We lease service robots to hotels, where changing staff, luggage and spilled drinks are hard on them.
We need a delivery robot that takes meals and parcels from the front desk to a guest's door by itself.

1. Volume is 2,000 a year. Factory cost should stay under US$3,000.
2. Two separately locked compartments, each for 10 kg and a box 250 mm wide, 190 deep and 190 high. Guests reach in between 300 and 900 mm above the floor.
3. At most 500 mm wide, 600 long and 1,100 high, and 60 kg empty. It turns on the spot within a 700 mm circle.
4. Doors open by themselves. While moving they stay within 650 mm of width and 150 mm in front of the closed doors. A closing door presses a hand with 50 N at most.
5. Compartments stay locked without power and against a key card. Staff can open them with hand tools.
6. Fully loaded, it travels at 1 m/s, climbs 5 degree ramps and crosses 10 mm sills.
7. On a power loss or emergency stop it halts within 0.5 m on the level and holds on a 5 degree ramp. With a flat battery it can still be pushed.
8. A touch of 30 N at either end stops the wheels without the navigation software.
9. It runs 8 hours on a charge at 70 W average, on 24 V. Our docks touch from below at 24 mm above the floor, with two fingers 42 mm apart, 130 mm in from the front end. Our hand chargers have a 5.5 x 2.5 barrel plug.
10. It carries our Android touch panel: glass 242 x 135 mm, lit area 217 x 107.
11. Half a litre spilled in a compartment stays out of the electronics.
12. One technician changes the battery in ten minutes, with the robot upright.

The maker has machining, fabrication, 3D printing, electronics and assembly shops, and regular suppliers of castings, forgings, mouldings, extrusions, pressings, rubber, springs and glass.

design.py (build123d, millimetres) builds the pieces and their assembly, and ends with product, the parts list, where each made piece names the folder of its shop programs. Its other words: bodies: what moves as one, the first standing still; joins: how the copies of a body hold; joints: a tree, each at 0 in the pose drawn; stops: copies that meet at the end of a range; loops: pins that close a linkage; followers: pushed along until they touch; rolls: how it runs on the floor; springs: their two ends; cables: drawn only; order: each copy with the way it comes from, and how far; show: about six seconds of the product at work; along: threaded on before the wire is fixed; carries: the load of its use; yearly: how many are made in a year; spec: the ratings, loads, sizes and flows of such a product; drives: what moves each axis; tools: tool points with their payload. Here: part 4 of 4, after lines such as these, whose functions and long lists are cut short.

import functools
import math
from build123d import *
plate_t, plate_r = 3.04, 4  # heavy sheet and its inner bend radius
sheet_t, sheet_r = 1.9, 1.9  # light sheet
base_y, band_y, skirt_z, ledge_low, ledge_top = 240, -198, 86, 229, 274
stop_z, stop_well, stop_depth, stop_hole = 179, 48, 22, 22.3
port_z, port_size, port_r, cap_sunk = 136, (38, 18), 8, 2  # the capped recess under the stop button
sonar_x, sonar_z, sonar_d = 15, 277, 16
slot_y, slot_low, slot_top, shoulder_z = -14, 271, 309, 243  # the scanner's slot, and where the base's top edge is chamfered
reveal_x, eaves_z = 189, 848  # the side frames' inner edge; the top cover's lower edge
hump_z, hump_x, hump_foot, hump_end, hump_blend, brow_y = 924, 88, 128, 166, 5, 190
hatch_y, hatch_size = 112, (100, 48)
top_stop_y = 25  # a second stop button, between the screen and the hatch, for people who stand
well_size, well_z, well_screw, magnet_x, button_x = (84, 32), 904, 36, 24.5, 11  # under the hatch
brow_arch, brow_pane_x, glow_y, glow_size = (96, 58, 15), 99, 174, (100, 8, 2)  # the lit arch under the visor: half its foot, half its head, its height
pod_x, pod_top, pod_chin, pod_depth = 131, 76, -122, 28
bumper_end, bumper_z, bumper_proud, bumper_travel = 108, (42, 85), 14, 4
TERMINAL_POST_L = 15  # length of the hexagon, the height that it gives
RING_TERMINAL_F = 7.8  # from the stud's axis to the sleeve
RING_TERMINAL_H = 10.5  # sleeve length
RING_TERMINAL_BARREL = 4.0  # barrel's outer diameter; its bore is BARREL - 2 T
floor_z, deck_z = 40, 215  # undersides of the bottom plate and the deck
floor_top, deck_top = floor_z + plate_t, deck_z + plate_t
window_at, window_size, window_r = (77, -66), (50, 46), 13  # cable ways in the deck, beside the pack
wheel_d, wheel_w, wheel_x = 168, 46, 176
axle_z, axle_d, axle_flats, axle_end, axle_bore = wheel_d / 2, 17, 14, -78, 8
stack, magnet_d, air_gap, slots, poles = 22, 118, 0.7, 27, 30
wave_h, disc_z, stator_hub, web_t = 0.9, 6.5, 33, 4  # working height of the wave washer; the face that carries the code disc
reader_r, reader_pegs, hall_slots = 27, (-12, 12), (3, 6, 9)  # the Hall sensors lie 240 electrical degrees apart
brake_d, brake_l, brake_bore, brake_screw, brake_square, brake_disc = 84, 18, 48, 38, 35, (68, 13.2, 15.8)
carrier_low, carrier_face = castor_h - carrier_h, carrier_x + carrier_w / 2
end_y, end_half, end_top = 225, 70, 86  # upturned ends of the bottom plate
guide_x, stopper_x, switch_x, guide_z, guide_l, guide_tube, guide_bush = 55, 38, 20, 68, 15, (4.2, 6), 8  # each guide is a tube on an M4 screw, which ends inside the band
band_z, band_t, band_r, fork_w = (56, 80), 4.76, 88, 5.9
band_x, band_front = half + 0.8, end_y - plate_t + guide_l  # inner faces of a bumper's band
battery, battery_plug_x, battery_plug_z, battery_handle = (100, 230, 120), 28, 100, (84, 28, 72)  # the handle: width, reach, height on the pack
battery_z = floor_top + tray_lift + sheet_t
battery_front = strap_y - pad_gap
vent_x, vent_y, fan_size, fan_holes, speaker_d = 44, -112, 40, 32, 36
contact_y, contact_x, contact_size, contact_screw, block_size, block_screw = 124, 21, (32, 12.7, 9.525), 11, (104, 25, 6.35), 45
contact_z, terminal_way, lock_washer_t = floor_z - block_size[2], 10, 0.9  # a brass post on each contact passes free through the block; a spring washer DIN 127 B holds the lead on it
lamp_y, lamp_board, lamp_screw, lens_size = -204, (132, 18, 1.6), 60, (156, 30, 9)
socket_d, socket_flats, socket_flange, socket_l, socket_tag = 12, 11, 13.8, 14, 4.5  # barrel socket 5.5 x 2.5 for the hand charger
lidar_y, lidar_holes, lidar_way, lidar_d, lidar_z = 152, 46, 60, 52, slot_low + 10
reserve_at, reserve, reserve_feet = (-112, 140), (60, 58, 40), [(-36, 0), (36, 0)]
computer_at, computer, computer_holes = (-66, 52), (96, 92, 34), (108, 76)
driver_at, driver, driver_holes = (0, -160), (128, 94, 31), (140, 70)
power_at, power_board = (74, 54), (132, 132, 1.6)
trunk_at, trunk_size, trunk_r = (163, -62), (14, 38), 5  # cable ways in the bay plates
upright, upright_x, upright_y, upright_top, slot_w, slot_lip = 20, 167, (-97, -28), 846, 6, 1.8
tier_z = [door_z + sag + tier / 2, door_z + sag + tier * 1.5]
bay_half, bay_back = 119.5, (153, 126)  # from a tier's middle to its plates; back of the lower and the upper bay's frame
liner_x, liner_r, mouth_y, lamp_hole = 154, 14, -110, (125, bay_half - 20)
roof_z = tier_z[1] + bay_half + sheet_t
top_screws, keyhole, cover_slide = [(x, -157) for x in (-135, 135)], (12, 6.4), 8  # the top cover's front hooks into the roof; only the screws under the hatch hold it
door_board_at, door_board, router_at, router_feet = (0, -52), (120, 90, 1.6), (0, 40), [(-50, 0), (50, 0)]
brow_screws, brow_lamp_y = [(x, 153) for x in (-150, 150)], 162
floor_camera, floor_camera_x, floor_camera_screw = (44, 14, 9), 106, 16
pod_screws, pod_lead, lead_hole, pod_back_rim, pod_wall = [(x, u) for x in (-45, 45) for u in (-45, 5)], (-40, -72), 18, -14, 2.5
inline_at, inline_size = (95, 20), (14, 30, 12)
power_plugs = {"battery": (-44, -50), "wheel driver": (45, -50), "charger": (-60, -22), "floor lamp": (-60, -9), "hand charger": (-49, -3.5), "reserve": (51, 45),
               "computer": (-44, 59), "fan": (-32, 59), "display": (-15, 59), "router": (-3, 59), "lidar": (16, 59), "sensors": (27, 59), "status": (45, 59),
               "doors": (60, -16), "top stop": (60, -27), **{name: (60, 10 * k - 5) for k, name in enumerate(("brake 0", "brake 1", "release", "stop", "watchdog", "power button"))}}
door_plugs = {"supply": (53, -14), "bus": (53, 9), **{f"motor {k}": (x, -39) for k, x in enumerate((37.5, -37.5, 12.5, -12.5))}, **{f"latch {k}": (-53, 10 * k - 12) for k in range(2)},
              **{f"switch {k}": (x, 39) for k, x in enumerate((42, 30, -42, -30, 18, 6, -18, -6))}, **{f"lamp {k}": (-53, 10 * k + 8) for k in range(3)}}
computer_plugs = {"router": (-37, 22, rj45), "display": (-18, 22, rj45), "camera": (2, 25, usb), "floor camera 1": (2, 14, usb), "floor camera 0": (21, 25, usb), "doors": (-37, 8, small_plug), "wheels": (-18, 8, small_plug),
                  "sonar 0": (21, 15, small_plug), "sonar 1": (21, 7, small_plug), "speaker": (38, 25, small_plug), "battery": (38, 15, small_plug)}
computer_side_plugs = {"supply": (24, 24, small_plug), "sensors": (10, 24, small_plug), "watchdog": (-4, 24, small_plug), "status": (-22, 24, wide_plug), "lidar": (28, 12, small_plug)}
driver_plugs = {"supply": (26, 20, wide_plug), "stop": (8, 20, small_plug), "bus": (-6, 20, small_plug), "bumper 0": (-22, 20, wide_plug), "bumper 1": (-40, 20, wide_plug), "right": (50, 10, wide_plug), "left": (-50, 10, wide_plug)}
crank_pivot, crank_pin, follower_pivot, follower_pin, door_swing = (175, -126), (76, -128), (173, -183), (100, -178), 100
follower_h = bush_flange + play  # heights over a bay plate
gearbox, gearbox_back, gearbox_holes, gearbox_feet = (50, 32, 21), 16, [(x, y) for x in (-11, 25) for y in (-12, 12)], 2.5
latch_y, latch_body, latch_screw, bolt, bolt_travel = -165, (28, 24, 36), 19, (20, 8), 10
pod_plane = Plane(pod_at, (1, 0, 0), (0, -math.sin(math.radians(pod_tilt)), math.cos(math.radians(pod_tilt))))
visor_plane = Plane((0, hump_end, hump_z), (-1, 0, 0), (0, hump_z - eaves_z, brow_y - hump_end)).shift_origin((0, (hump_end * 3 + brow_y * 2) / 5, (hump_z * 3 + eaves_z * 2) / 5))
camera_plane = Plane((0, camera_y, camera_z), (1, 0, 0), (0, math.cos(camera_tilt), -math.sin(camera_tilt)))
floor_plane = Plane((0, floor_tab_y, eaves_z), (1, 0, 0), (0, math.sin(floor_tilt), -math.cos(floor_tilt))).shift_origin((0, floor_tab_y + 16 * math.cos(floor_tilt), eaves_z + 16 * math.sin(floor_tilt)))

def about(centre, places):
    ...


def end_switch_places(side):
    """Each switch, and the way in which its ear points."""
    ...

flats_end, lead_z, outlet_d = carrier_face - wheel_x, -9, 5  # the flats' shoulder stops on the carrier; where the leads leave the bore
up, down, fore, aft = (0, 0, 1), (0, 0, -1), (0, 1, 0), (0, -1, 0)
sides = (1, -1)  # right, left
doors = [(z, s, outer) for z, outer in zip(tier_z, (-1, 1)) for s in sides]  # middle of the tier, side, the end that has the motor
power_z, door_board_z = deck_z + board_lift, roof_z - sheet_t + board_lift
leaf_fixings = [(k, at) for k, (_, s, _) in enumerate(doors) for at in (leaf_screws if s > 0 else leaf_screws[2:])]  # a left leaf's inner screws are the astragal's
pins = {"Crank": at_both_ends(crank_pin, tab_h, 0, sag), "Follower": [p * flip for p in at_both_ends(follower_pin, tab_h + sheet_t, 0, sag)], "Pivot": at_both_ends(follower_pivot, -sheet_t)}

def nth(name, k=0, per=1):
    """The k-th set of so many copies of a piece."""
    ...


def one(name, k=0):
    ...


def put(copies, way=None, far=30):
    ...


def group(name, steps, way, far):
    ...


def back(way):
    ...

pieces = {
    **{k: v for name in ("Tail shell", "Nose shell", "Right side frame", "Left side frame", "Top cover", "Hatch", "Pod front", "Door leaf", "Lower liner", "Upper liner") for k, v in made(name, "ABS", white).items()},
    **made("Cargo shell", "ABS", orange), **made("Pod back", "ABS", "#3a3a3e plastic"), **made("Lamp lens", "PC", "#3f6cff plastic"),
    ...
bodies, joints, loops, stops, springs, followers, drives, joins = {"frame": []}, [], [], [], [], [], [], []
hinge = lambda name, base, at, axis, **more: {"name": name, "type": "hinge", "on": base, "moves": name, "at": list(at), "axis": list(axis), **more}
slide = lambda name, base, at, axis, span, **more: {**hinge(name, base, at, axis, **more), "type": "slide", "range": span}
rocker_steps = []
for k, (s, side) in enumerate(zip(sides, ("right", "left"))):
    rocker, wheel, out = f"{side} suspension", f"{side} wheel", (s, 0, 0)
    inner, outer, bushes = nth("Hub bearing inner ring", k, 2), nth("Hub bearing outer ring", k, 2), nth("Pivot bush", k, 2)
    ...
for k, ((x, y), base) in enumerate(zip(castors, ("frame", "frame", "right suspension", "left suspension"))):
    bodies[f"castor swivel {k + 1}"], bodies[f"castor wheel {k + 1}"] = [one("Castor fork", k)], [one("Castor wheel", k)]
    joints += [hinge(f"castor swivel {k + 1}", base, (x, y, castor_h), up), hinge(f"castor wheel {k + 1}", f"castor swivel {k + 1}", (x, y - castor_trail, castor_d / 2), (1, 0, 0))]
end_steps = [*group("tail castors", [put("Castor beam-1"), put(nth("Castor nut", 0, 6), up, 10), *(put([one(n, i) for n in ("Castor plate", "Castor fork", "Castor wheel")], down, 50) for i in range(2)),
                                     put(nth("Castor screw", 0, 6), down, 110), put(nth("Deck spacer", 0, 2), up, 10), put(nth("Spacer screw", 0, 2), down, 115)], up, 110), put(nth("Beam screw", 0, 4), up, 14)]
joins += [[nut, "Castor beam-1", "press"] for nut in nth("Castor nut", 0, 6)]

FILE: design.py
for k, (e, end) in enumerate(((-1, "tail"), (1, "nose"))):
    bumper, inward, band, strip, ribbon = f"{end} bumper", (0, -e, 0), one("Bumper band", k), one("Bumper strip", k), one("Bumper ribbon switch", k)
    bushes, guide_screws, tubes, shims, plungers, stop_screws = (nth(name, k, 2) for name in ("Bumper bush", "Bumper guide screw", "Bumper guide tube", "Bumper guide shim", "Bumper switch plunger", "Bumper stop screw"))
    bodies[bumper] = [band, strip, ribbon, grommet := one("Bumper grommet", 2 + k), *guide_screws, *tubes, *shims]
    joints.append(slide(bumper, "frame", (0, e * base_y, guide_z), inward, [0, bumper_travel]))
    stops += [{"joint": bumper, "at": 0, "between": [shims[0], "Bottom plate-1"]}, {"joint": bumper, "at": bumper_travel, "between": [band, stop_screws[0]]}]
    joins += [[strip, band, "glue"], [ribbon, band, "glue"], [grommet, band, "press"], *([c, "Bottom plate-1", "press"] for c in (*bushes, one("Bumper grommet", k)))]
    for i, x in enumerate((e, -e)):
        springs.append({"copy": one("Bumper spring", 2 * k + i), "from": ["frame", [x * guide_x, e * (end_y + 1), guide_z]], "to": [bumper, [x * guide_x, e * band_front, guide_z]]})
        bodies[plunger := f"{end} switch {i + 1}"] = [plungers[i]]
        joints.append(slide(plunger, "frame", (x * switch_x, e * end_y, guide_z), inward, [0, bumper_travel + 0.5]))
        followers.append({"joint": plunger, "between": [plungers[i], band], "toward": -1})
    end_steps += [put(stop_screws, back(inward), 15), put(nth("Bumper stop nut", k, 2), inward, 12), put(bushes, back(inward), 8), put(one("Bumper grommet", k), inward, 6), put(nth("Bumper spring", k, 2), back(inward), 12),
                  *(put([one("Bumper switch", 2 * k + i), plungers[i]], inward, 20) for i in range(2)),
                  put(nth("Bumper switch nut", k, 2), back(inward), 15), *(put(one("Bumper stud screw", 2 * k + i), (s, 0, 0), 8) for i, s in enumerate(sides)),
                  *group(bumper, [put(band), put(grommet, inward, 6), put(ribbon, back(inward), 130), put(strip, back(inward), 150)], back(inward), 130), put(tubes, inward, 18), put(shims, inward, 5), put(guide_screws, inward, 22)]

bodies["stop button"] = ["Emergency stop button head-1"]
joints.append(slide("stop button", "frame", (0, -base_y, stop_z), fore, [0, 4], holds_by=["Emergency stop button head-1", "Emergency stop button body-1"]))  # its twist to release is left out
bodies["top stop button"] = ["Emergency stop button head-2"]
joints.append(slide("top stop button", "frame", (0, top_stop_y, hump_z), down, [0, 4], holds_by=["Emergency stop button head-2", "Emergency stop button body-2"]))

bodies["hatch"] = ["Hatch-1", *nth("Hatch magnet", 0, 2)]
joints.append(slide("hatch", "frame", (0, hatch_y, hump_z), up, [0, 60], loose=True))  # its magnets cling to two more in the well

for k, name in enumerate(("power button", "brake release button")):
    bodies[name] = [one("Service button cap", k)]
    joints.append(slide(name, "frame", (sides[k] * button_x, hatch_y, well_z), down, [0, 1.5], holds_by=[one("Service button cap", k), one("Service button", k)], after={"hatch": 60}))

bay_plates = [*nth("Lower bay plate", 0, 2), *nth("Upper bay plate", 0, 2)]
door_names = [f"{level} {side}" for level in ("lower", "upper") for side in ("right", "left")]
pin_set = lambda name, kind, k, end: one(name, 8 * list(pins).index(kind) + 2 * k + end)  # the copy at door k, bottom (0) or top (1)
latch_names = ["lower latch", "upper latch"]
for k, (name, z, outer) in enumerate(zip(latch_names, tier_z, (-1, 1))):
    bodies[name] = [one("Door latch bolt", k)]
    joints.append(slide(name, "frame", (0, latch_y, z + outer * bay_half), (0, 0, outer), [0, bolt_travel], holds_by=[one("Door latch bolt", k), one("Door latch", k)]))  # the unit's own spring throws the bolt
    drives.append({"joint": name, "by": [one("Door latch", k), one("Door latch bolt", k)], "rated": 2, "peak": 5, "speed": 100, "brake": False})

door_steps = []
for k, ((z, s, outer), name) in enumerate(zip(doors, door_names)):
    crank, leaf, axis = f"{name} door", f"{name} leaf", (0, 0, s)
    place = lambda point, level=z: (s * point[0], point[1], level)
    shaft, holder, cranks, links = one("Door shaft", k), one("Leaf carrier", k), nth("Door crank", k, 2), nth("Door follower", k, 2)
    each = lambda name, kind: [pin_set(name, kind, k, end) for end in (0, 1)]
    bodies[crank] = [shaft, *cranks, one("Door gearmotor output", k), *nth("Door bearing inner ring", k, 2), *each("Link bush", "Crank")]
    fixings = [one("Leaf screw", i) for i, (door, _) in enumerate(leaf_fixings) if door == k]
    astragal = [nth("Astragal", k // 2), nth("Astragal screw", k // 2, 2)] if s < 0 else []
    first = {f"{door_names[k - 1]} door": door_swing} if astragal else {}  # a left leaf opens with the right one or after it
    bodies[leaf] = [one("Door leaf", k), holder, *fixings, *(c for copies in astragal for c in copies), *(c for n in ("Link pin", "Link clip") for kind in ("Crank", "Follower") for c in each(n, kind))]
    joints += [hinge(crank, "frame", place(crank_pivot), axis, range=[0, door_swing], after={latch_names[k // 2]: bolt_travel, **first}), hinge(leaf, crank, place(crank_pin), axis)]
    drives.append({"joint": crank, "by": [one("Door gearmotor", k), one("Door gearmotor output", k)], "rated": 1.5, "peak": 1.5, "speed": 60, "brake": False})  # the door board gives no more than the rated current
    stops += [{"joint": crank, "at": 0, "between": [one("Door leaf", k), one("Door buffer", k // 2 * 2)]}, {"joint": crank, "at": door_swing, "between": [cranks[0], one("Stop buffer", 2 * k)]}]
    for end, (e, level) in enumerate(((-1, "bottom"), (1, "top"))):
        follower, height, plate = f"{name} {level} follower", z + e * (bay_half - follower_h), bay_plates[k // 2 * 2 + end]
        at = lambda name, kind: pin_set(name, kind, k, end)
        bodies[follower] = [links[end], at("Link bush", "Follower"), at("Link bush", "Pivot")]
        joints.append(hinge(follower, "frame", place(follower_pivot, height), axis))
        loops.append({"between": [follower, leaf], "at": list(place(follower_pin, height)), "axis": list(axis)})
        joins += [[cranks[end], shaft, "weld"], [at("Link bush", "Crank"), cranks[end], "press"], [at("Link bush", "Follower"), links[end], "press"], [at("Link bush", "Pivot"), links[end], "press"],
                  [at("Link pin", "Crank"), holder, "press"], [at("Link pin", "Follower"), holder, "press"], [at("Link pin", "Pivot"), plate, "press"],
                  [one("Door bearing inner ring", 2 * k + end), shaft, "press"], [one("Door bearing outer ring", 2 * k + end), plate, "glue"],
                  *([at("Link clip", kind), at("Link pin", kind), "snap"] for kind in pins)]
    clip = lambda kind, end: put(pin_set("Link clip", kind, k, end), (-s, 0, 0), 10)
    ways = list(enumerate((down, up)))
    door_steps.append(group(crank, [
        put(shaft), *(put(cranks[end], way, 45) for end, way in ways), *(put([one(f"Door bearing {ring} ring", 2 * k + end) for ring in ("inner", "outer")], way, 30) for end, way in ways),
        *(put(pin_set("Link bush", "Crank", k, end), way, 8) for end, way in ways), put(holder, aft, 40),
        *(step for end, way in ways for step in (
            put(pin_set("Link pin", "Crank", k, end), way, 12), clip("Crank", end), put(pin_set("Link pin", "Follower", k, end), back(way), 12),
            *group(f"{name} follower {end + 1}", [put(links[end]), put(pin_set("Link bush", "Follower", k, end), back(way), 8), put(pin_set("Link bush", "Pivot", k, end), way, 8)], way, 15), clip("Follower", end))),
        put(one("Door leaf", k), aft, 60), put(fixings, fore, 12), *(put(copies, fore, 15) for copies in astragal)], up, 560))


def plate_steps(p):
    """A bay plate is fitted out on the bench, with its slot nuts loose on their screws, then slid down the uprights onto four pins and screwed tight."""
    level, end = divmod(p, 2)
    inward, pair = (up, down)[end], (2 * level, 2 * level + 1)
    steps = [put(bay_plates[p]), put([pin_set("Link pin", "Pivot", k, end) for k in pair], back(inward), 12), put(nth("Trunk grommet", p, 2), inward, 6), put(one("Door buffer", p), aft, 10)]
    if end:
        steps += [put(nth("Door end switch", level, 4), inward, 10), put(nth("End switch screw", level, 4), inward, 10)]
    else:
        steps += [put(nth("Stop buffer", level, 4), inward, 10), put(nth("Stop buffer screw", level, 4), back(inward), 10), put(one("Sill dam", level), inward, 10)]
    if level == end:
        steps += [*(put([one("Door gearmotor", k), one("Door gearmotor output", k)], back(inward), 10) for k in pair), put(nth("Gearmotor screw", level, 8), inward, 10),
                  put([one("Door latch", level), one("Door latch bolt", level)], back(inward), 25), put(nth("Latch screw", level, 2), inward, 10)]
    if p == 3:
        steps += [put(nth("Board standoff", 0, 14)[8:], down, 12), put(nth("Cover standoff", 0, 2), up, 10), put(nth("Well screw", 1, 2), down, 12)]
    for i, s in enumerate(sides):
        steps += [put(nth("Rail washer", 2 * p + i, 2), (s, 0, 0), 10), put(nth("Rail screw", 2 * p + i, 2), (s, 0, 0), 10), put(nth("Slot nut", 2 * p + i, 2), (-s, 0, 0), 8)]
    return [*(put(nth("Rest pin", 2 * p + i, 2), (s, 0, 0), 28) for i, s in enumerate(sides)), *group(bay_plates[p], steps, up, 560)]


tier_steps = []
for level, lining in enumerate(("Lower liner-1", "Upper liner-1")):
    pair = (2 * level, 2 * level + 1)
    pivot_clips = lambda end: [put(pin_set("Link clip", "Pivot", k, end), (-doors[k][1], 0, 0), 10) for k in pair]
    tier_steps += [*plate_steps(2 * level), *group(lining, [put(lining), put(one("Bay lamp", level), down, 10)], up, 540), *door_steps[pair[0]], *door_steps[pair[1]], *pivot_clips(0), *plate_steps(2 * level + 1), *pivot_clips(1)]
    joins.append([one("Bay lamp", level), lining, "glue"])

joins += [*([c, "Tail shell-1", "glue"] for c in nth("Ultrasonic sensor", 0, 2)), *([c, "Top cover-1", "glue"] for c in ("Visor-1", "Brow pane-1", *nth("Accent strip", 0, 2))),
          ["Glass tape-1", "Pod front-1", "glue"], ["Touch glass-1", "Glass tape-1", "glue"], ["Touch glass-1", "Display-1", "glue"],
          *([one("Board standoff", k), "Deck-1" if k < 8 else bay_plates[3], "press"] for k in range(14)), *([c, "Deck-1", "press"] for c in nth("Deck grommet", 0, 2)),
          *([c, "Bottom plate-1", "press"] for c in (*nth("Floor nut", 0, 4), "Lamp grommet-1")), *([c, "Brow plate-1", "press"] for c in (*nth("Lamp nut", 0, 2), "Lamp grommet-2")),
          *([c, plate, "press"] for p, plate in enumerate(bay_plates) for c in nth("Trunk grommet", p, 2)), *([one("Door buffer", p), plate, "glue"] for p, plate in enumerate(bay_plates)),
          ["Battery pad-1", "Deck-1", "glue"], ["Battery pad-2", "Battery strap-1", "glue"], ["Slot gasket-1", "Slot cover-1", "glue"], ["Port cap-1", "Tail shell-1", "press"], ["Arch lamp-1", "Brow plate-1", "glue"],
          *([one("Sill dam", k), bay_plates[2 * k], "glue"] for k in range(2)),
          ["Window pane-1", "Right side frame-1", "glue"], ["Window pane-2", "Left side frame-1", "glue"], ["Spill tray-1", "Lower liner-1", "rests"], ["Spill tray-2", "Upper liner-1", "rests"],
          ["Chin sensor bar-1", "Pod front-1", "glue"], *([one("Hatch magnet", k), "Hatch-1" if k < 2 else "Top cover-1", "glue"] for k in range(4)),
          *([one("Rest pin", k), one("Upright", k % 4), "press"] for k in range(16)), *([c, bay_plates[3], "glue"] for c in nth("Screen lead plug", 0, 2))]

opened = {c: [s * 215, -75, 0] for (_, s, _), name in zip(doors, door_names) for c in bodies[f"{name} leaf"]}  # the leaves swing aside
screen_way, camera_way = tuple(pod_plane.z_dir), tuple(camera_plane.z_dir)
lamp_steps = lambda k: [put(one("Lamp grommet", k), up, 10), put(one("Lamp board", k), down, 10), put(one("Lamp lens", k), down, 15), put(nth("Lamp screw", k, 2), down, 15)]
floor_way = tuple(floor_plane.z_dir)
# Service, with the robot standing: two screws from above free the nose shell, which slides off forward (the pack's plug, fuse, power board, computer, reserve battery); two more free the strap, and the pack is drawn out by its handle.
# Two behind the port cap free the tail shell (wheel driver, lower door motors, the lower latch's release pin). Two under the hatch free the top cover (door board, upper door motors, the upper latch's release pin).
# Each wheel comes out sideways from behind its side frame.
order = [
    put("Bottom plate-1"), put(nth("Floor nut", 0, 4), down, 10), *end_steps, put("Charging socket-1", aft, 22), put("Charging socket nut-1", fore, 18),
    *group("contacts", [put("Contact block-1"), put(nth("Charging contact", 0, 2), down, 10), put(nth("Contact screw", 0, 4), up, 20), put(nth("Terminal post", 0, 2), up, 20)], down, 25), put(nth("Block screw", 0, 2), down, 20),
    *(put([one("Ring terminal", k), one("Ring terminal sleeve", k)], up, 10) for k in range(2)), *(put(nth(name, 0, 2), up, 10) for name in ("Terminal washer", "Terminal screw")), *lamp_steps(0),
    *rocker_steps, put(nth("Post", 1, 2), up, 10), put(nth("Chassis screw", 1, 4), down, 15),
    put(["Fan-1", "Speaker-1"], up), put(nth("Fan screw", 0, 2) + nth("Speaker screw", 0, 2), up, 15),
    put(nth("Tray standoff", 0, 4), up, 10), put(nth("Tray screw", 0, 4), down, 12), put("Battery tray-1", up), put(nth("Tray screw", 1, 4), up, 12),
    *group("deck", [put("Deck-1"), put(nth("Board standoff", 0, 8), down, 12), put(nth("Deck grommet", 0, 2), up, 8), put(nth("Sill post", 0, 4), down, 30), put(nth("Sill post screw", 0, 4), up, 15),
                    put(nth("Upright", 0, 4), up, 10), put(nth("Upright screw", 0, 4), down, 20),
                    put(["Lidar base-1", "Lidar window-1"], up, 10), put(nth("Lidar screw", 0, 4), down, 10), put(nth("Nose standoff", 0, 4) + nth("Slot standoff", 0, 2) + nth("Gutter standoff", 0, 2), up, 10),
                    put(nth("Nose screw", 0, 10)[4:] + nth("Gutter screw", 0, 2), down, 12), put("Battery pad-1", down, 10)], up, 190),
    put(nth("Chassis screw", 0, 18)[8:], up, 15), put(nth("Sill post screw", 1, 4), down, 15),
    put(["Navigation computer-1", "Wheel driver-1", "Reserve battery-1"], up, 640), put(nth("Unit screw", 0, 10), up, 640), put("Power board-1", up, 10), put(nth("Board screw", 0, 4), up, 10),
    put("Drip gutter-1", up, 10), put(nth("Gutter screw", 1, 2), up, 12), *group("slot cover", [put("Slot cover-1"), put("Slot gasket-1", down, 10)], up, 40), put(nth("Nose screw", 1, 2), up, 12),
    *tier_steps,
    put("Cargo shell-1", fore, 320), *({"put": nth("Cargo screw", k, 2), "path": [[0, -30, 0], [0, 0, 60 * (-1) ** k], [0, -370, 0]], "aside": opened} for k in range(4)),
    *(step for k, (s, frame) in enumerate(zip(sides, ("Right side frame-1", "Left side frame-1"))) for step in (
        *group(frame, [put(frame), put(one("Window pane", k), (-s, 0, 0), 30)], (s, 0, 0), 50), put(nth("Side frame screw", k, 2), (-s, 0, 0), 35), put(one("Side strip", k), (s, 0, 0), 10), put(nth("Sill screw", k, 2), (s, 0, 0), 12))),
    put("Door board-1", up, 10), put(nth("Board screw", 1, 4), up, 10), put("Radio router-1", up, 10), put(nth("Router screw", 0, 2), up, 10), put(nth("Screen lead plug", 0, 2), up, 10),
    {"group": "top", "steps": [
        put("Top cover-1"), put("Visor-1", tuple(visor_plane.z_dir), 10), put("Brow pane-1", back(visor_plane.z_dir), 10), put(nth("Accent strip", 0, 2), up, 10), *(put([one("Service button", k), one("Service button cap", k)], up, 45) for k in range(2)), put(nth("Service button nut", 0, 2), down, 25),
        put(["Emergency stop button body-2", "Emergency stop button head-2"], up, 60), put("Emergency stop button nut-2", down, 50),
        put(nth("Hatch magnet", 1, 2), up, 25), put(nth("Cover hook screw", 0, 2), down, 16),
        *group("pod", [put("Pod front-1"), put("Glass tape-1", screen_way, 10), put(["Touch glass-1", "Display-1"], screen_way), put("Chin sensor bar-1", back(screen_way), 15), put("Pod back-1", back(screen_way), 20),
                       put(nth("Bezel screw", 0, 2), back(screen_way), 15)], screen_way, 20),
        put(nth("Pod screw", 0, 4) + nth("Bezel screw", 1, 2), back(screen_way), 15),
        *group("brow", [put("Brow plate-1"), put(nth("Lamp nut", 0, 2), up, 5), *lamp_steps(1), put("Arch lamp-1", up, 10), put("Depth camera-1", camera_way, 10), put(nth("Camera screw", 0, 2), back(camera_way), 10),
                        put(nth("Floor camera", 0, 2), floor_way, 15), put(nth("Camera screw", 0, 6)[2:], back(floor_way), 10)], down, 75), put(nth("Cover screw", 0, 2), down, 15)]},
    {"put": ["@top"], "path": [[0, -cover_slide, 0], [0, 0, 110]]}, put(nth("Well screw", 0, 2), up), *group("hatch", [put("Hatch-1"), put(nth("Hatch magnet", 0, 2), down, 6)], up, 25),
    *group("tail", [put("Tail shell-1"), put(["Emergency stop button body-1", "Emergency stop button head-1"], aft, 75), put("Emergency stop button nut-1", fore, 50), put(nth("Ultrasonic sensor", 0, 2), fore, 20)], aft, 110),
    put(nth("Tail screw", 0, 2), aft, 25), put("Port cap-1", aft, 15),
    put("Battery-1", fore, 400), {"group": "strap", "steps": [put("Battery strap-1"), put("Battery pad-2", aft, 10)]}, {"put": ["@strap"], "path": [[0, 70, 0], [330, 0, 0]]}, put(nth("Strap screw", 0, 2), fore, 170),
    put("Nose shell-1", fore, 280), put(nth("Nose screw", 0, 2), up, 15),
    {"put": nth("Spill tray", 0, 2), "path": [[0, 0, 40], [0, -340, 0]], "aside": opened},
]


def run(d, corners, body="frame", bend=4):
    """Points along straight runs; where there is room, the bends have a radius of so many diameters."""
    corners = [Vector(p) for p in corners]
    ways = [(b - a).normalized() for a, b in zip(corners, corners[1:])]
    reach = [0, *(bend * d * math.tan(math.radians(a.get_angle(b)) / 2) for a, b in zip(ways, ways[1:])), 0]
    room = [min(1, 0.98 * (b - a).length / (p + q + 1e-9)) for a, b, p, q in zip(corners, corners[1:], reach, reach[1:])]
    reach = [r * min(room[max(k - 1, 0):k + 1]) for k, r in enumerate(reach)]
    return [[body, [round(v, 2) for v in p], [round(v, 3) for v in way]] for a, b, way, r, q in zip(corners, corners[1:], ways, reach, reach[1:]) for p in (a + way * r, b - way * q)]


def cable(d, colour, *corners):
    return {"d": d, "finish": f"{colour} rubber", "through": run(d, corners)}


def pair(d, *corners):
    """A red and a black wire side by side."""
    return [cable(d, colour, *(Vector(p) + Vector(1, 1, 1) * (s * 0.36 * d) for p in corners)) for s, colour in ((1, "red"), (-1, "black"))]


def upward(at, low, high):
    return [(*at, low), (*at, high)]


def from_power(name, high):
    return upward(about(power_at, [power_plugs[name]])[0], power_z + power_board[2], high)


def to_power(name, high):
    return from_power(name, high)[::-1]


def to_pin(name, high, x, y):
    """Down to one pin of a socket on the power board."""
    return [(u + x, v + y, z) for u, v, z in to_power(name, high)]


def to_doors(name, high):
    return upward(about(door_board_at, [door_plugs[name]])[0], high, door_board_z + door_board[2])


def into_power_edge(name, reach):
    """The two heavy sockets lie flat at the board's rear edge; their plugs are 16 long."""
    x, y = power_at[0] + power_plugs[name][0], power_at[1] - power_board[1] / 2
    return [(x, y - out, power_z + power_board[2] + 4) for out in (16 + reach, 0)]


def from_computer(name, reach=16):
    x, z, (_, _, long) = computer_plugs[name]
    return [(computer_at[0] + x, computer_at[1] - computer[1] / 2 - long - out, power_z + z) for out in (0, reach)]

def to_computer(name, reach=30):
    return from_computer(name, reach)[::-1]


def into_computer_side(name, reach=13):
    y, z, (_, _, long) = computer_side_plugs[name]
    return [(computer_at[0] + computer[0] / 2 + long + out, computer_at[1] + y, power_z + z) for out in (reach, 0)]


def from_driver(name, reach=14, aside=0):
    x, z, (_, _, long) = driver_plugs[name]
    return [(driver_at[0] + x + aside, driver_at[1] + driver[1] / 2 + long + out, deck_top + z) for out in (0, reach)]


def at_inline(s, end, reach=14):
    return [(s * inline_at[0], inline_at[1] + end * (inline_size[1] / 2 + out), roof_z + inline_size[2] / 2) for out in (reach, 0)]


def trunk(s, lane, low, high):
    """Up a side of the cabinet, in one of the six lanes of the outer row; it comes and goes sideways."""
    x, y = s * (trunk_at[0] + 2.8), trunk_at[1] - 13.5 + 5.4 * lane
    return [(x - s * 45, y, low), *upward((x, y), low, high), (x - s * 45, y, high)]


def thin_trunk(s, lane, low, high):
    x, y = s * (trunk_at[0] - 3.6), trunk_at[1] - 14 + 3.5 * lane
    return [*upward((x, y), low, high), (x - s * 30, y, high)]


def in_pod(*corners):
    return [pod_plane.from_local_coords(p) for p in corners]


# Supply rails
#   24 V 30 A (29.4 V when full): battery, 7 mm lead, fuse on the power board. The dock charges it through the two contacts and two diodes; each lead is clamped on a brass post, in metal only.
#     A hand charger of 29.4 V 3 A does so through the socket under the stop button and a diode of its own; it also wakes a tripped pack. A bleeder on each inlet holds it at 0 V while it is bare.
#   24 V drives: behind two 30 A DC relays in series; the second closes after a small relay has charged the driver through a PTC thermistor, which limits itself on a short.
#     All three coils, and the brake relay's, run through one contact of the tail's stop button, both contacts of the top one and the computer's watchdog. It feeds the wheel driver (7 mm lead, 13 A, 30 A peak) and, through a 5 A fuse, the door board (5 mm lead in the right trunk).
#   24 V brakes: behind the brake relay, or the release button while it is held. Either stop button, the watchdog, the power button and a dead pack each let the springs brake the wheels.
#   27 V 1.5 Ah reserve: primary cells, behind a fuse and two diodes. It feeds only the release button, so that the robot can be pushed with a flat pack or a blown fuse (4 W held, about 9 hours in all).
#   12 V 3 A base: converter on the power board; navigation computer, fan and floor lamp.
#   12 V 3 A top: converter on the power board; display and router, by the right trunk.
#   5 V 3 A: converter on the power board; lidar and the computer's sensor port. The power button enables all three converters.
#   12 V 0.5 A lamps: converter on the door board; bay lamps, brow lamp and arch lamp.
# Loads and sensors
#   Hub motors: wheel driver, three phase wires each through the hollow axle. Hall boards and wheel encoders: wheel driver, a screened lead beside them. Brakes: power board.
#     CAN joins the driver to the computer, and the same lead feeds its logic. The other contact of the tail's stop button goes to its torque-off input.
#     The bumpers' plunger and ribbon switches go to its bumper inputs, which stop the wheels without the computer.
#   Door gearmotors with their encoders: one bridge each on the door board, a six-core lead; limited to 0.4 A, and to 0.15 A while a leaf shuts (23 N in a gap of 5 mm).
#     With the power off, 24 N pulls an unlatched leaf open against its clutch. Latches, end switches and lamps: door board. RS-485 joins it to the computer by the left trunk.
#   The status lead gives the computer the volts of the pack, of the dock's contacts and behind each relay, which shows a welded one, and switches the second relay and the brake relay.
#     The pack's gauge gives it charge, current and temperature by RS-485.
#   Ultrasonic heads (four cores), lidar and speaker: computer. Depth camera and floor cameras (USB), display and router (Ethernet): computer, by the left trunk.
#   Chin sensor bar (four cores): display.
# Each kind of lead has a housing of its own, so that plugs which fit each other's socket have the same volts on the same pins.
#   Power board: XT60 pack and wheel driver (male and female), XT30 chargers, JST NV doors, VH and XH 12 V, PH 5 V, XA brakes, EH reserve; Molex SL release, Micro-Latch both stops (in one loop), SPOX watchdog, MicroClasp power button.
#   Door board: JST VH supply, six-way XH motors, three-way XH end switches, two-way XH lamps, two-way XA latches, three-way XA bus.
# The leads to the top cover and the tail shell have slack for taking them off, and a plug at each unit; the screen's have in-line plugs on the roof. The nose shell goes on when all are plugged in.
# Ties hold the looms to the uprights and the deck; they are left out
low, high, crown = deck_z - 14, slot_low - 12, roof_z + 38  # levels of the runs: under the deck, over it, and over the roof
switch_end, pack_lead_z, terminal_z, router_z = end_y - plate_t - 18, battery_z + battery_plug_z, contact_z + TERMINAL_POST_L + RING_TERMINAL_BARREL / 2, door_board_z + 12
stop_back, edge_x = stop_depth + 46 - base_y, power_at[0] + power_board[0] / 2 + 6  # the stop button's terminals; the lane beside the power board
to_edge_plug = lambda name, level: [(edge_x, -34, level), (edge_x, power_at[1] + power_plugs[name][1], level), *to_power(name, level)]
into_pod = lambda aside: in_pod((pod_lead[0] + aside, pod_lead[1], -50), (pod_lead[0] + aside, pod_lead[1], -16), (pod_lead[0] + aside, -55, -16))
poles = ((1, "red"), (-1, "black"))
cables = [
    cable(7, "red", *((x, battery_front + y, pack_lead_z) for x, y in ((battery_plug_x, 13), (battery_plug_x, 44), (74, 44))), *upward((74, -55), pack_lead_z - 6, power_z + power_board[2] + 4), *into_power_edge("battery", 27)),
    cable(3, "blue", *((x, battery_front + y, pack_lead_z) for x, y in ((-battery_plug_x, 13), (-battery_plug_x, 32), (-62, 32))), *upward((-62, -52), pack_lead_z, 238), *to_computer("battery", 24)),
    cable(7, "red", *into_power_edge("wheel driver", 38)[::-1], *from_driver("supply", 36)[::-1]),
    *(cable(3, colour, *((s * contact_x, y, terminal_z) for y in (contact_y - RING_TERMINAL_F - RING_TERMINAL_H, 0)), *upward((60 + 2 * s, -62), terminal_z, 250 + 2 * s), *to_pin("charger", 250 + 2 * s, 0, 2.5 * s)) for s, colour in poles),
    *(cable(2.2, colour, *((0, socket_l + socket_tag + y - end_y, port_z - 2 + 2 * s) for y in (0, 14)), (76 - 2 * s, -165, port_z), *upward((76 - 2 * s, -82), low - 4, 257), *to_pin("hand charger", 257, -2.5 * s, 0)) for s, colour in poles),
    *(cable(1.6, colour, *((x, 119 - 1.25 * s, z) for x, z in ((reserve_at[0] + reserve[0] / 2, 251), (18, 251), (60, high))), *to_pin("reserve", high, 0, -1.25 * s)) for s, colour in poles),
    *pair(2, (0, stop_back, stop_z), *upward((0, stop_back + 16), stop_z, 116), *upward((66, stop_back + 16), 116, low), *upward((66, -80), low, high - 4), *to_edge_plug("stop", high - 4)),
    *pair(1.4, (-4, stop_back, stop_z - 4), *upward((-4, stop_back + 10), stop_z - 4, 110), *upward((59, stop_back + 10), 110, low - 4), *upward((59, -79), low - 4, deck_top + 20), *from_driver("stop")[::-1]),
    *pair(1.4, *upward((0, lamp_y), floor_z - lamp_board[2], 100), (82, -150, 160), *upward((88, -78), low - 4, 246), *to_power("floor lamp", 246)),
    *pair(1.4, *((x, y, floor_top + 5) for x, y in ((fan_size / 2 - vent_x, vent_y), (-12, vent_y), (-12, -61))), *upward((-57, -61), floor_top + 5, 234), (6.5, -20, 234), (6.5, 60, high), *to_power("fan", high)),
    *pair(1.4, *upward((vent_x, vent_y), floor_top + 19, 76), *upward((-57, -67), 76, 250), *to_computer("speaker")),
    *(wire for k, e in enumerate((-1, 1)) for i, (x, start) in enumerate(((-switch_x, switch_end), (0, band_front + band_t), (switch_x, switch_end)))
      for wire in pair(1.4, (x, e * start, guide_z), (x, e * (switch_end - 14), guide_z), *([(x, 14 - switch_end, 112 + 3 * i), (4 * i - 71, -160, 130 + 3 * i)] if e < 0 else []),
                       *upward((4 * i - 71, -72 + 8 * e), low - 6 if e < 0 else guide_z, deck_top + 20), *from_driver(f"bumper {k}", 12, 4 * i - 4)[::-1])),  # the nose's run under the battery tray
    *(cable(3, "grey", (s * sonar_x, band_y + 14, sonar_z), (s * sonar_x, -140, sonar_z), (s * 85, -140, sonar_z), (s * 85, -100, sonar_z), *to_computer(f"sonar {k}", 44)) for k, s in enumerate(sides)),
    cable(3.5, "blue", *from_driver("bus", 24), *to_computer("wheels", 40)),
    cable(4, "black", *from_power("computer", high - 4), *into_computer_side("supply", 20)),
    cable(2.5, "black", *from_power("sensors", high + 3), *into_computer_side("sensors")),
    cable(2.5, "yellow", *from_power("watchdog", high), *into_computer_side("watchdog")),
    cable(4, "grey", *from_power("status", high), *into_computer_side("status", 18)),
    cable(2.5, "black", *from_power("lidar", 252), (70, 134, 252), (45, lidar_y, 246), (26, lidar_y, 246)),
    cable(3.5, "blue", (-26, lidar_y, 237), (-42, lidar_y, 237), (-42, 112, 237), (-9, 112, 237), (-9, 94, 237), (2, 92, 237), *into_computer_side("lidar", 14)),
    cable(5, "red", *from_power("doors", high + 2), (110, -22, high + 2), *trunk(1, 3, 270, crown), *to_doors("supply", crown)),
    cable(3.5, "black", *from_power("display", high + 3), (70, -22, high + 3), *trunk(1, 1, 282, crown - 10), *at_inline(1, -1, 30)),
    cable(3.5, "black", *at_inline(1, 1, 30)[::-1], (72, 65, crown + 8), (72, -110, crown + 8), *into_pod(3)),
    cable(3, "black", *from_power("router", high + 4), (78, -22, high + 4), *trunk(1, 4, 276, crown - 6), (120, 55, crown - 6), (72, router_at[1], router_z), (44, router_at[1], router_z)),
    *(wire for name, lane, x, level in (("power button", 5, button_x, high + 2), ("release", 2, -button_x, high - 8))
      for wire in pair(1.4, *to_edge_plug(name, level)[::-1], *trunk(1, lane, level + 4, crown + lane), (118, 96 - lane, crown + lane), (x, 96 - lane, crown + lane), *upward((x, hatch_y), crown + lane, well_z - 20))),
    *pair(1.4, *to_edge_plug("top stop", high - 20)[::-1], (151, -41, high - 20), (151, -41, 290), *upward((162, -46), 290, crown - 2), (130, -46, crown - 2), *upward((0, top_stop_y), crown - 2, hump_z - 46)),
    cable(3.5, "blue", *from_computer("doors", 40), *trunk(-1, 3, 266, crown + 8), (0, -40, crown + 8), *to_doors("bus", crown + 8)),
    cable(3.5, "blue", *from_computer("display"), *trunk(-1, 1, 282, crown - 10), *at_inline(-1, -1, 30)),
    cable(3.5, "blue", *at_inline(-1, 1, 30)[::-1], (-72, 65, crown + 8), (-72, -110, crown + 8), *into_pod(-3)),
    cable(3.5, "blue", *from_computer("router"), *trunk(-1, 4, 276, crown - 6), (-120, 55, crown - 6), (-72, router_at[1], router_z), (-44, router_at[1], router_z)),
    cable(3.5, "black", *from_computer("camera"), *trunk(-1, 5, 290, crown + 2), (-130, 100, crown + 2), (-70, 100, crown + 10), *(camera_plane.from_local_coords((x, 0, 12)) for x in (-70, -45))),
    *(cable(2.8, "black", *from_computer(f"floor camera {k}"), *way, (-124, 90 + 5 * k, crown + 6), (s * 62, 90 + 5 * k, crown + 6),
            *(floor_plane.from_local_coords((s * floor_camera_x - s * x, 0, 3)) for x in (44, floor_camera[0] / 2)))
      for k, (s, way) in enumerate(zip(sides, (trunk(-1, 2, 296, crown + 6), [(-120, -55, 302), *thin_trunk(-1, 6, 302, crown + 6)])))),
    *pair(1.4, *upward((0, brow_lamp_y), eaves_z - lamp_board[2], crown + 4), (-62, brow_lamp_y, crown + 4), (-62, 0, crown + 4), *to_doors("lamp 2", crown + 4)),
    *pair(1.2, *((-glow_size[0] / 2 - x, glow_y, eaves_z + sheet_t + 1.2) for x in (0, 18)), (-68, brow_lamp_y - 6, crown + 4), (-68, 0, crown + 4), *to_doors("lamp 2", crown + 4)),
    cable(2.6, "grey", *in_pod((0, pod_chin + 5.75, -19), (0, -100, -19), (20, -80, -19), (20, -55, -19))),
    *pair(1.2, *((x, latch_y, tier_z[0] - bay_half - 24) for x in (-latch_body[0] / 2, -50)), (-50, -90, 308), (-120, -51.5, 308), *thin_trunk(-1, 7, 308, crown - 14), *to_doors("latch 0", crown - 14)),
    *pair(1.2, *((x, latch_y, roof_z + 20) for x in (-latch_body[0] / 2, -28)), (-28, -112, roof_z + 20), (-53, -104, crown - 10), *to_doors("latch 1", crown - 10)),
]
for i, (s, side) in enumerate(zip(sides, ("right", "left"))):
    rocker, in_hub = f"{side} suspension", lambda *corners: [(s * (wheel_x + z), y, axle_z + r) for y, r, z in corners]
    # Across the axle's bore, and where each wire leaves it: three phases downward, under the clip on the stator's web, and the sensors' lead upward
    for k, (d, colour, (y, z), (out_x, out_y)) in enumerate(((1.8, "yellow", (-1.9, 0.4), (0.6, -0.9)), (1.8, "green", (0, 1.7), (-0.95, 0)), (1.8, "blue", (1.9, 0.4), (0.6, 0.9)), (3, "grey", (0, -1.6), (0.4, 0)))):
        x, outlet, on_web = s * (76 + 3 * k), lead_z + out_x, -web_t / 2 - 1.3
        last = [(out_y, -17, outlet), (2 * k - 2, -20.5, on_web), (2 * k - 2, -36, on_web)] if k < 3 else [(0, 18, outlet), (0, reader_r - 2, -web_t / 2 - 4)]
        fixed = run(d, [*from_driver(side, 10, s * (3 * k - 4.5)), *upward((x, window_at[1]), deck_top + 10, axle_z + 4)])
        rocking = run(d, [(x, -20, axle_z - 16), (x, y, axle_z + z), *in_hub((y, z, outlet - 20), (out_y, z, outlet), *last)], rocker, 3.2)
        cables.append({"d": d, "finish": f"{colour} rubber", "through": fixed + rocking})
    cables.append({"d": 2, "finish": "grey rubber", "through": run(2, in_hub((0, reader_r + 1, -web_t / 2 - 3), (0, reader_r + 1, -15.3), (0, 32, -15.3)), rocker)})  # on to the Hall board
    across = [(-60, -58, high - 14), (100, -40, high - 14)] if s < 0 else []
    fixed = run(3, [*to_edge_plug(f"brake {i}", high - 14)[::-1], *across[::-1], *upward((s * 90, -58), high - 14, 180), (s * 130, -40, 170)])
    cables.append({"d": 3, "finish": "black rubber", "through": fixed + run(3, upward((s * (carrier_face + 6), 0), axle_z + brake_d / 2 + 12, axle_z + brake_d / 2), rocker)})
for k, (z, s, outer) in enumerate(doors):
    tail = (s * (crank_pivot[0] - gearbox[0] + gearbox_back - 44), crank_pivot[1], z + outer * (bay_half + sheet_t + 13))
    turn = (tail[0] - s * 18, *tail[1:])
    way = [(turn[0], trunk_at[1] - 13.5, tail[2]), *trunk(s, 0, tail[2], crown - 4)[1:]] if outer < 0 else [(s * 40, crank_pivot[1], crown - 4)]
    cables.append(cable(3.5, "black", tail, turn, *way, *to_doors(f"motor {k}", crown - 4)))
    near, far = z + bay_half - 6.4, z + bay_half - 9  # under the ceiling's pins
    ((x1, y1), _), ((x2, y2), _) = end_switch_places(s)
    past = s * (liner_x + 1)  # between the liner and the upright
    for i, start in enumerate(([(x1 + s * 4.5, y1, near), (past, y1, near)], [(x2 - s * 4.5, y2, far), (s * 162.7, y2, far), (s * 162.7, -119, far), (past, -110, far)])):
        lane, top = 2 + k // 2 * 2 + i, crown - 12 + 2.5 * (k // 2 * 2 + i)
        way = thin_trunk(s, lane, start[0][2], top)
        cables.append(cable(2.2, "grey", *start, (past, upright_y[0] + 12, start[0][2]), *way, *to_doors(f"switch {2 * k + i}", top)))
for k, (z, behind) in enumerate(zip(tier_z, bay_back)):
    x, level, past = lamp_hole[0], z + lamp_hole[1], liner_x + 1.3
    cables.extend(pair(1.2, (115, mouth_y + 35, z + bay_half - 5.1), (115, mouth_y + 60, z + bay_half - 6), (x, behind - 40, level), (x, behind + 6, level), (past, behind + 6, level), (past, upright_y[1] - 12, level),
                        *thin_trunk(1, 6 + k, level, crown + 10 + 2.5 * k), *to_doors(f"lamp {k}", crown + 10 + 2.5 * k)))

bays = [(one(lining), [0, 0, z - bay_half + 5]) for lining, z in zip(("Lower liner", "Upper liner"), tier_z)]
swing = lambda names, angle: {f"{name} door": angle for name in names}
product = {
    "name": "Hotel delivery robot",
    "yearly": 2000,
    "pieces": pieces, "bodies": bodies, "joins": joins, "joints": joints, "loops": loops, "stops": stops, "springs": springs, "followers": followers, "drives": drives, "cables": cables, "order": order,
    "rolls": {"along": [0, 1, 0], "wheels": [["right wheel", "Tyre-1"], ["left wheel", "Tyre-2"], *([f"castor wheel {k + 1}", one("Castor wheel", k)] for k in range(4))]},
    "tools": [{"on": lining, "at": at, "payload_kg": 10} for lining, at in bays],
    "carries": [{"on": [lining], "newtons": 100} for lining, _ in bays],
    "show": [{"move": {"roll": 350}, "seconds": 1.5}, {"light": True, "seconds": 0.3}, {"move": dict.fromkeys(latch_names, bolt_travel), "seconds": 0.2}, {"move": swing(door_names[2:], door_swing), "seconds": 1.7}, {"move": swing(door_names[:2], door_swing), "seconds": 1.7},
             {"move": swing(door_names, 0), "seconds": 1.7}, {"move": dict.fromkeys(latch_names, 0), "seconds": 0.2}, {"move": {"roll": 0}, "seconds": 1.5}],
    "spec": {"size": [448, 508, 973], "grams": 50000, "volts": 24, "watts": 70, "run_hours": 8},
}
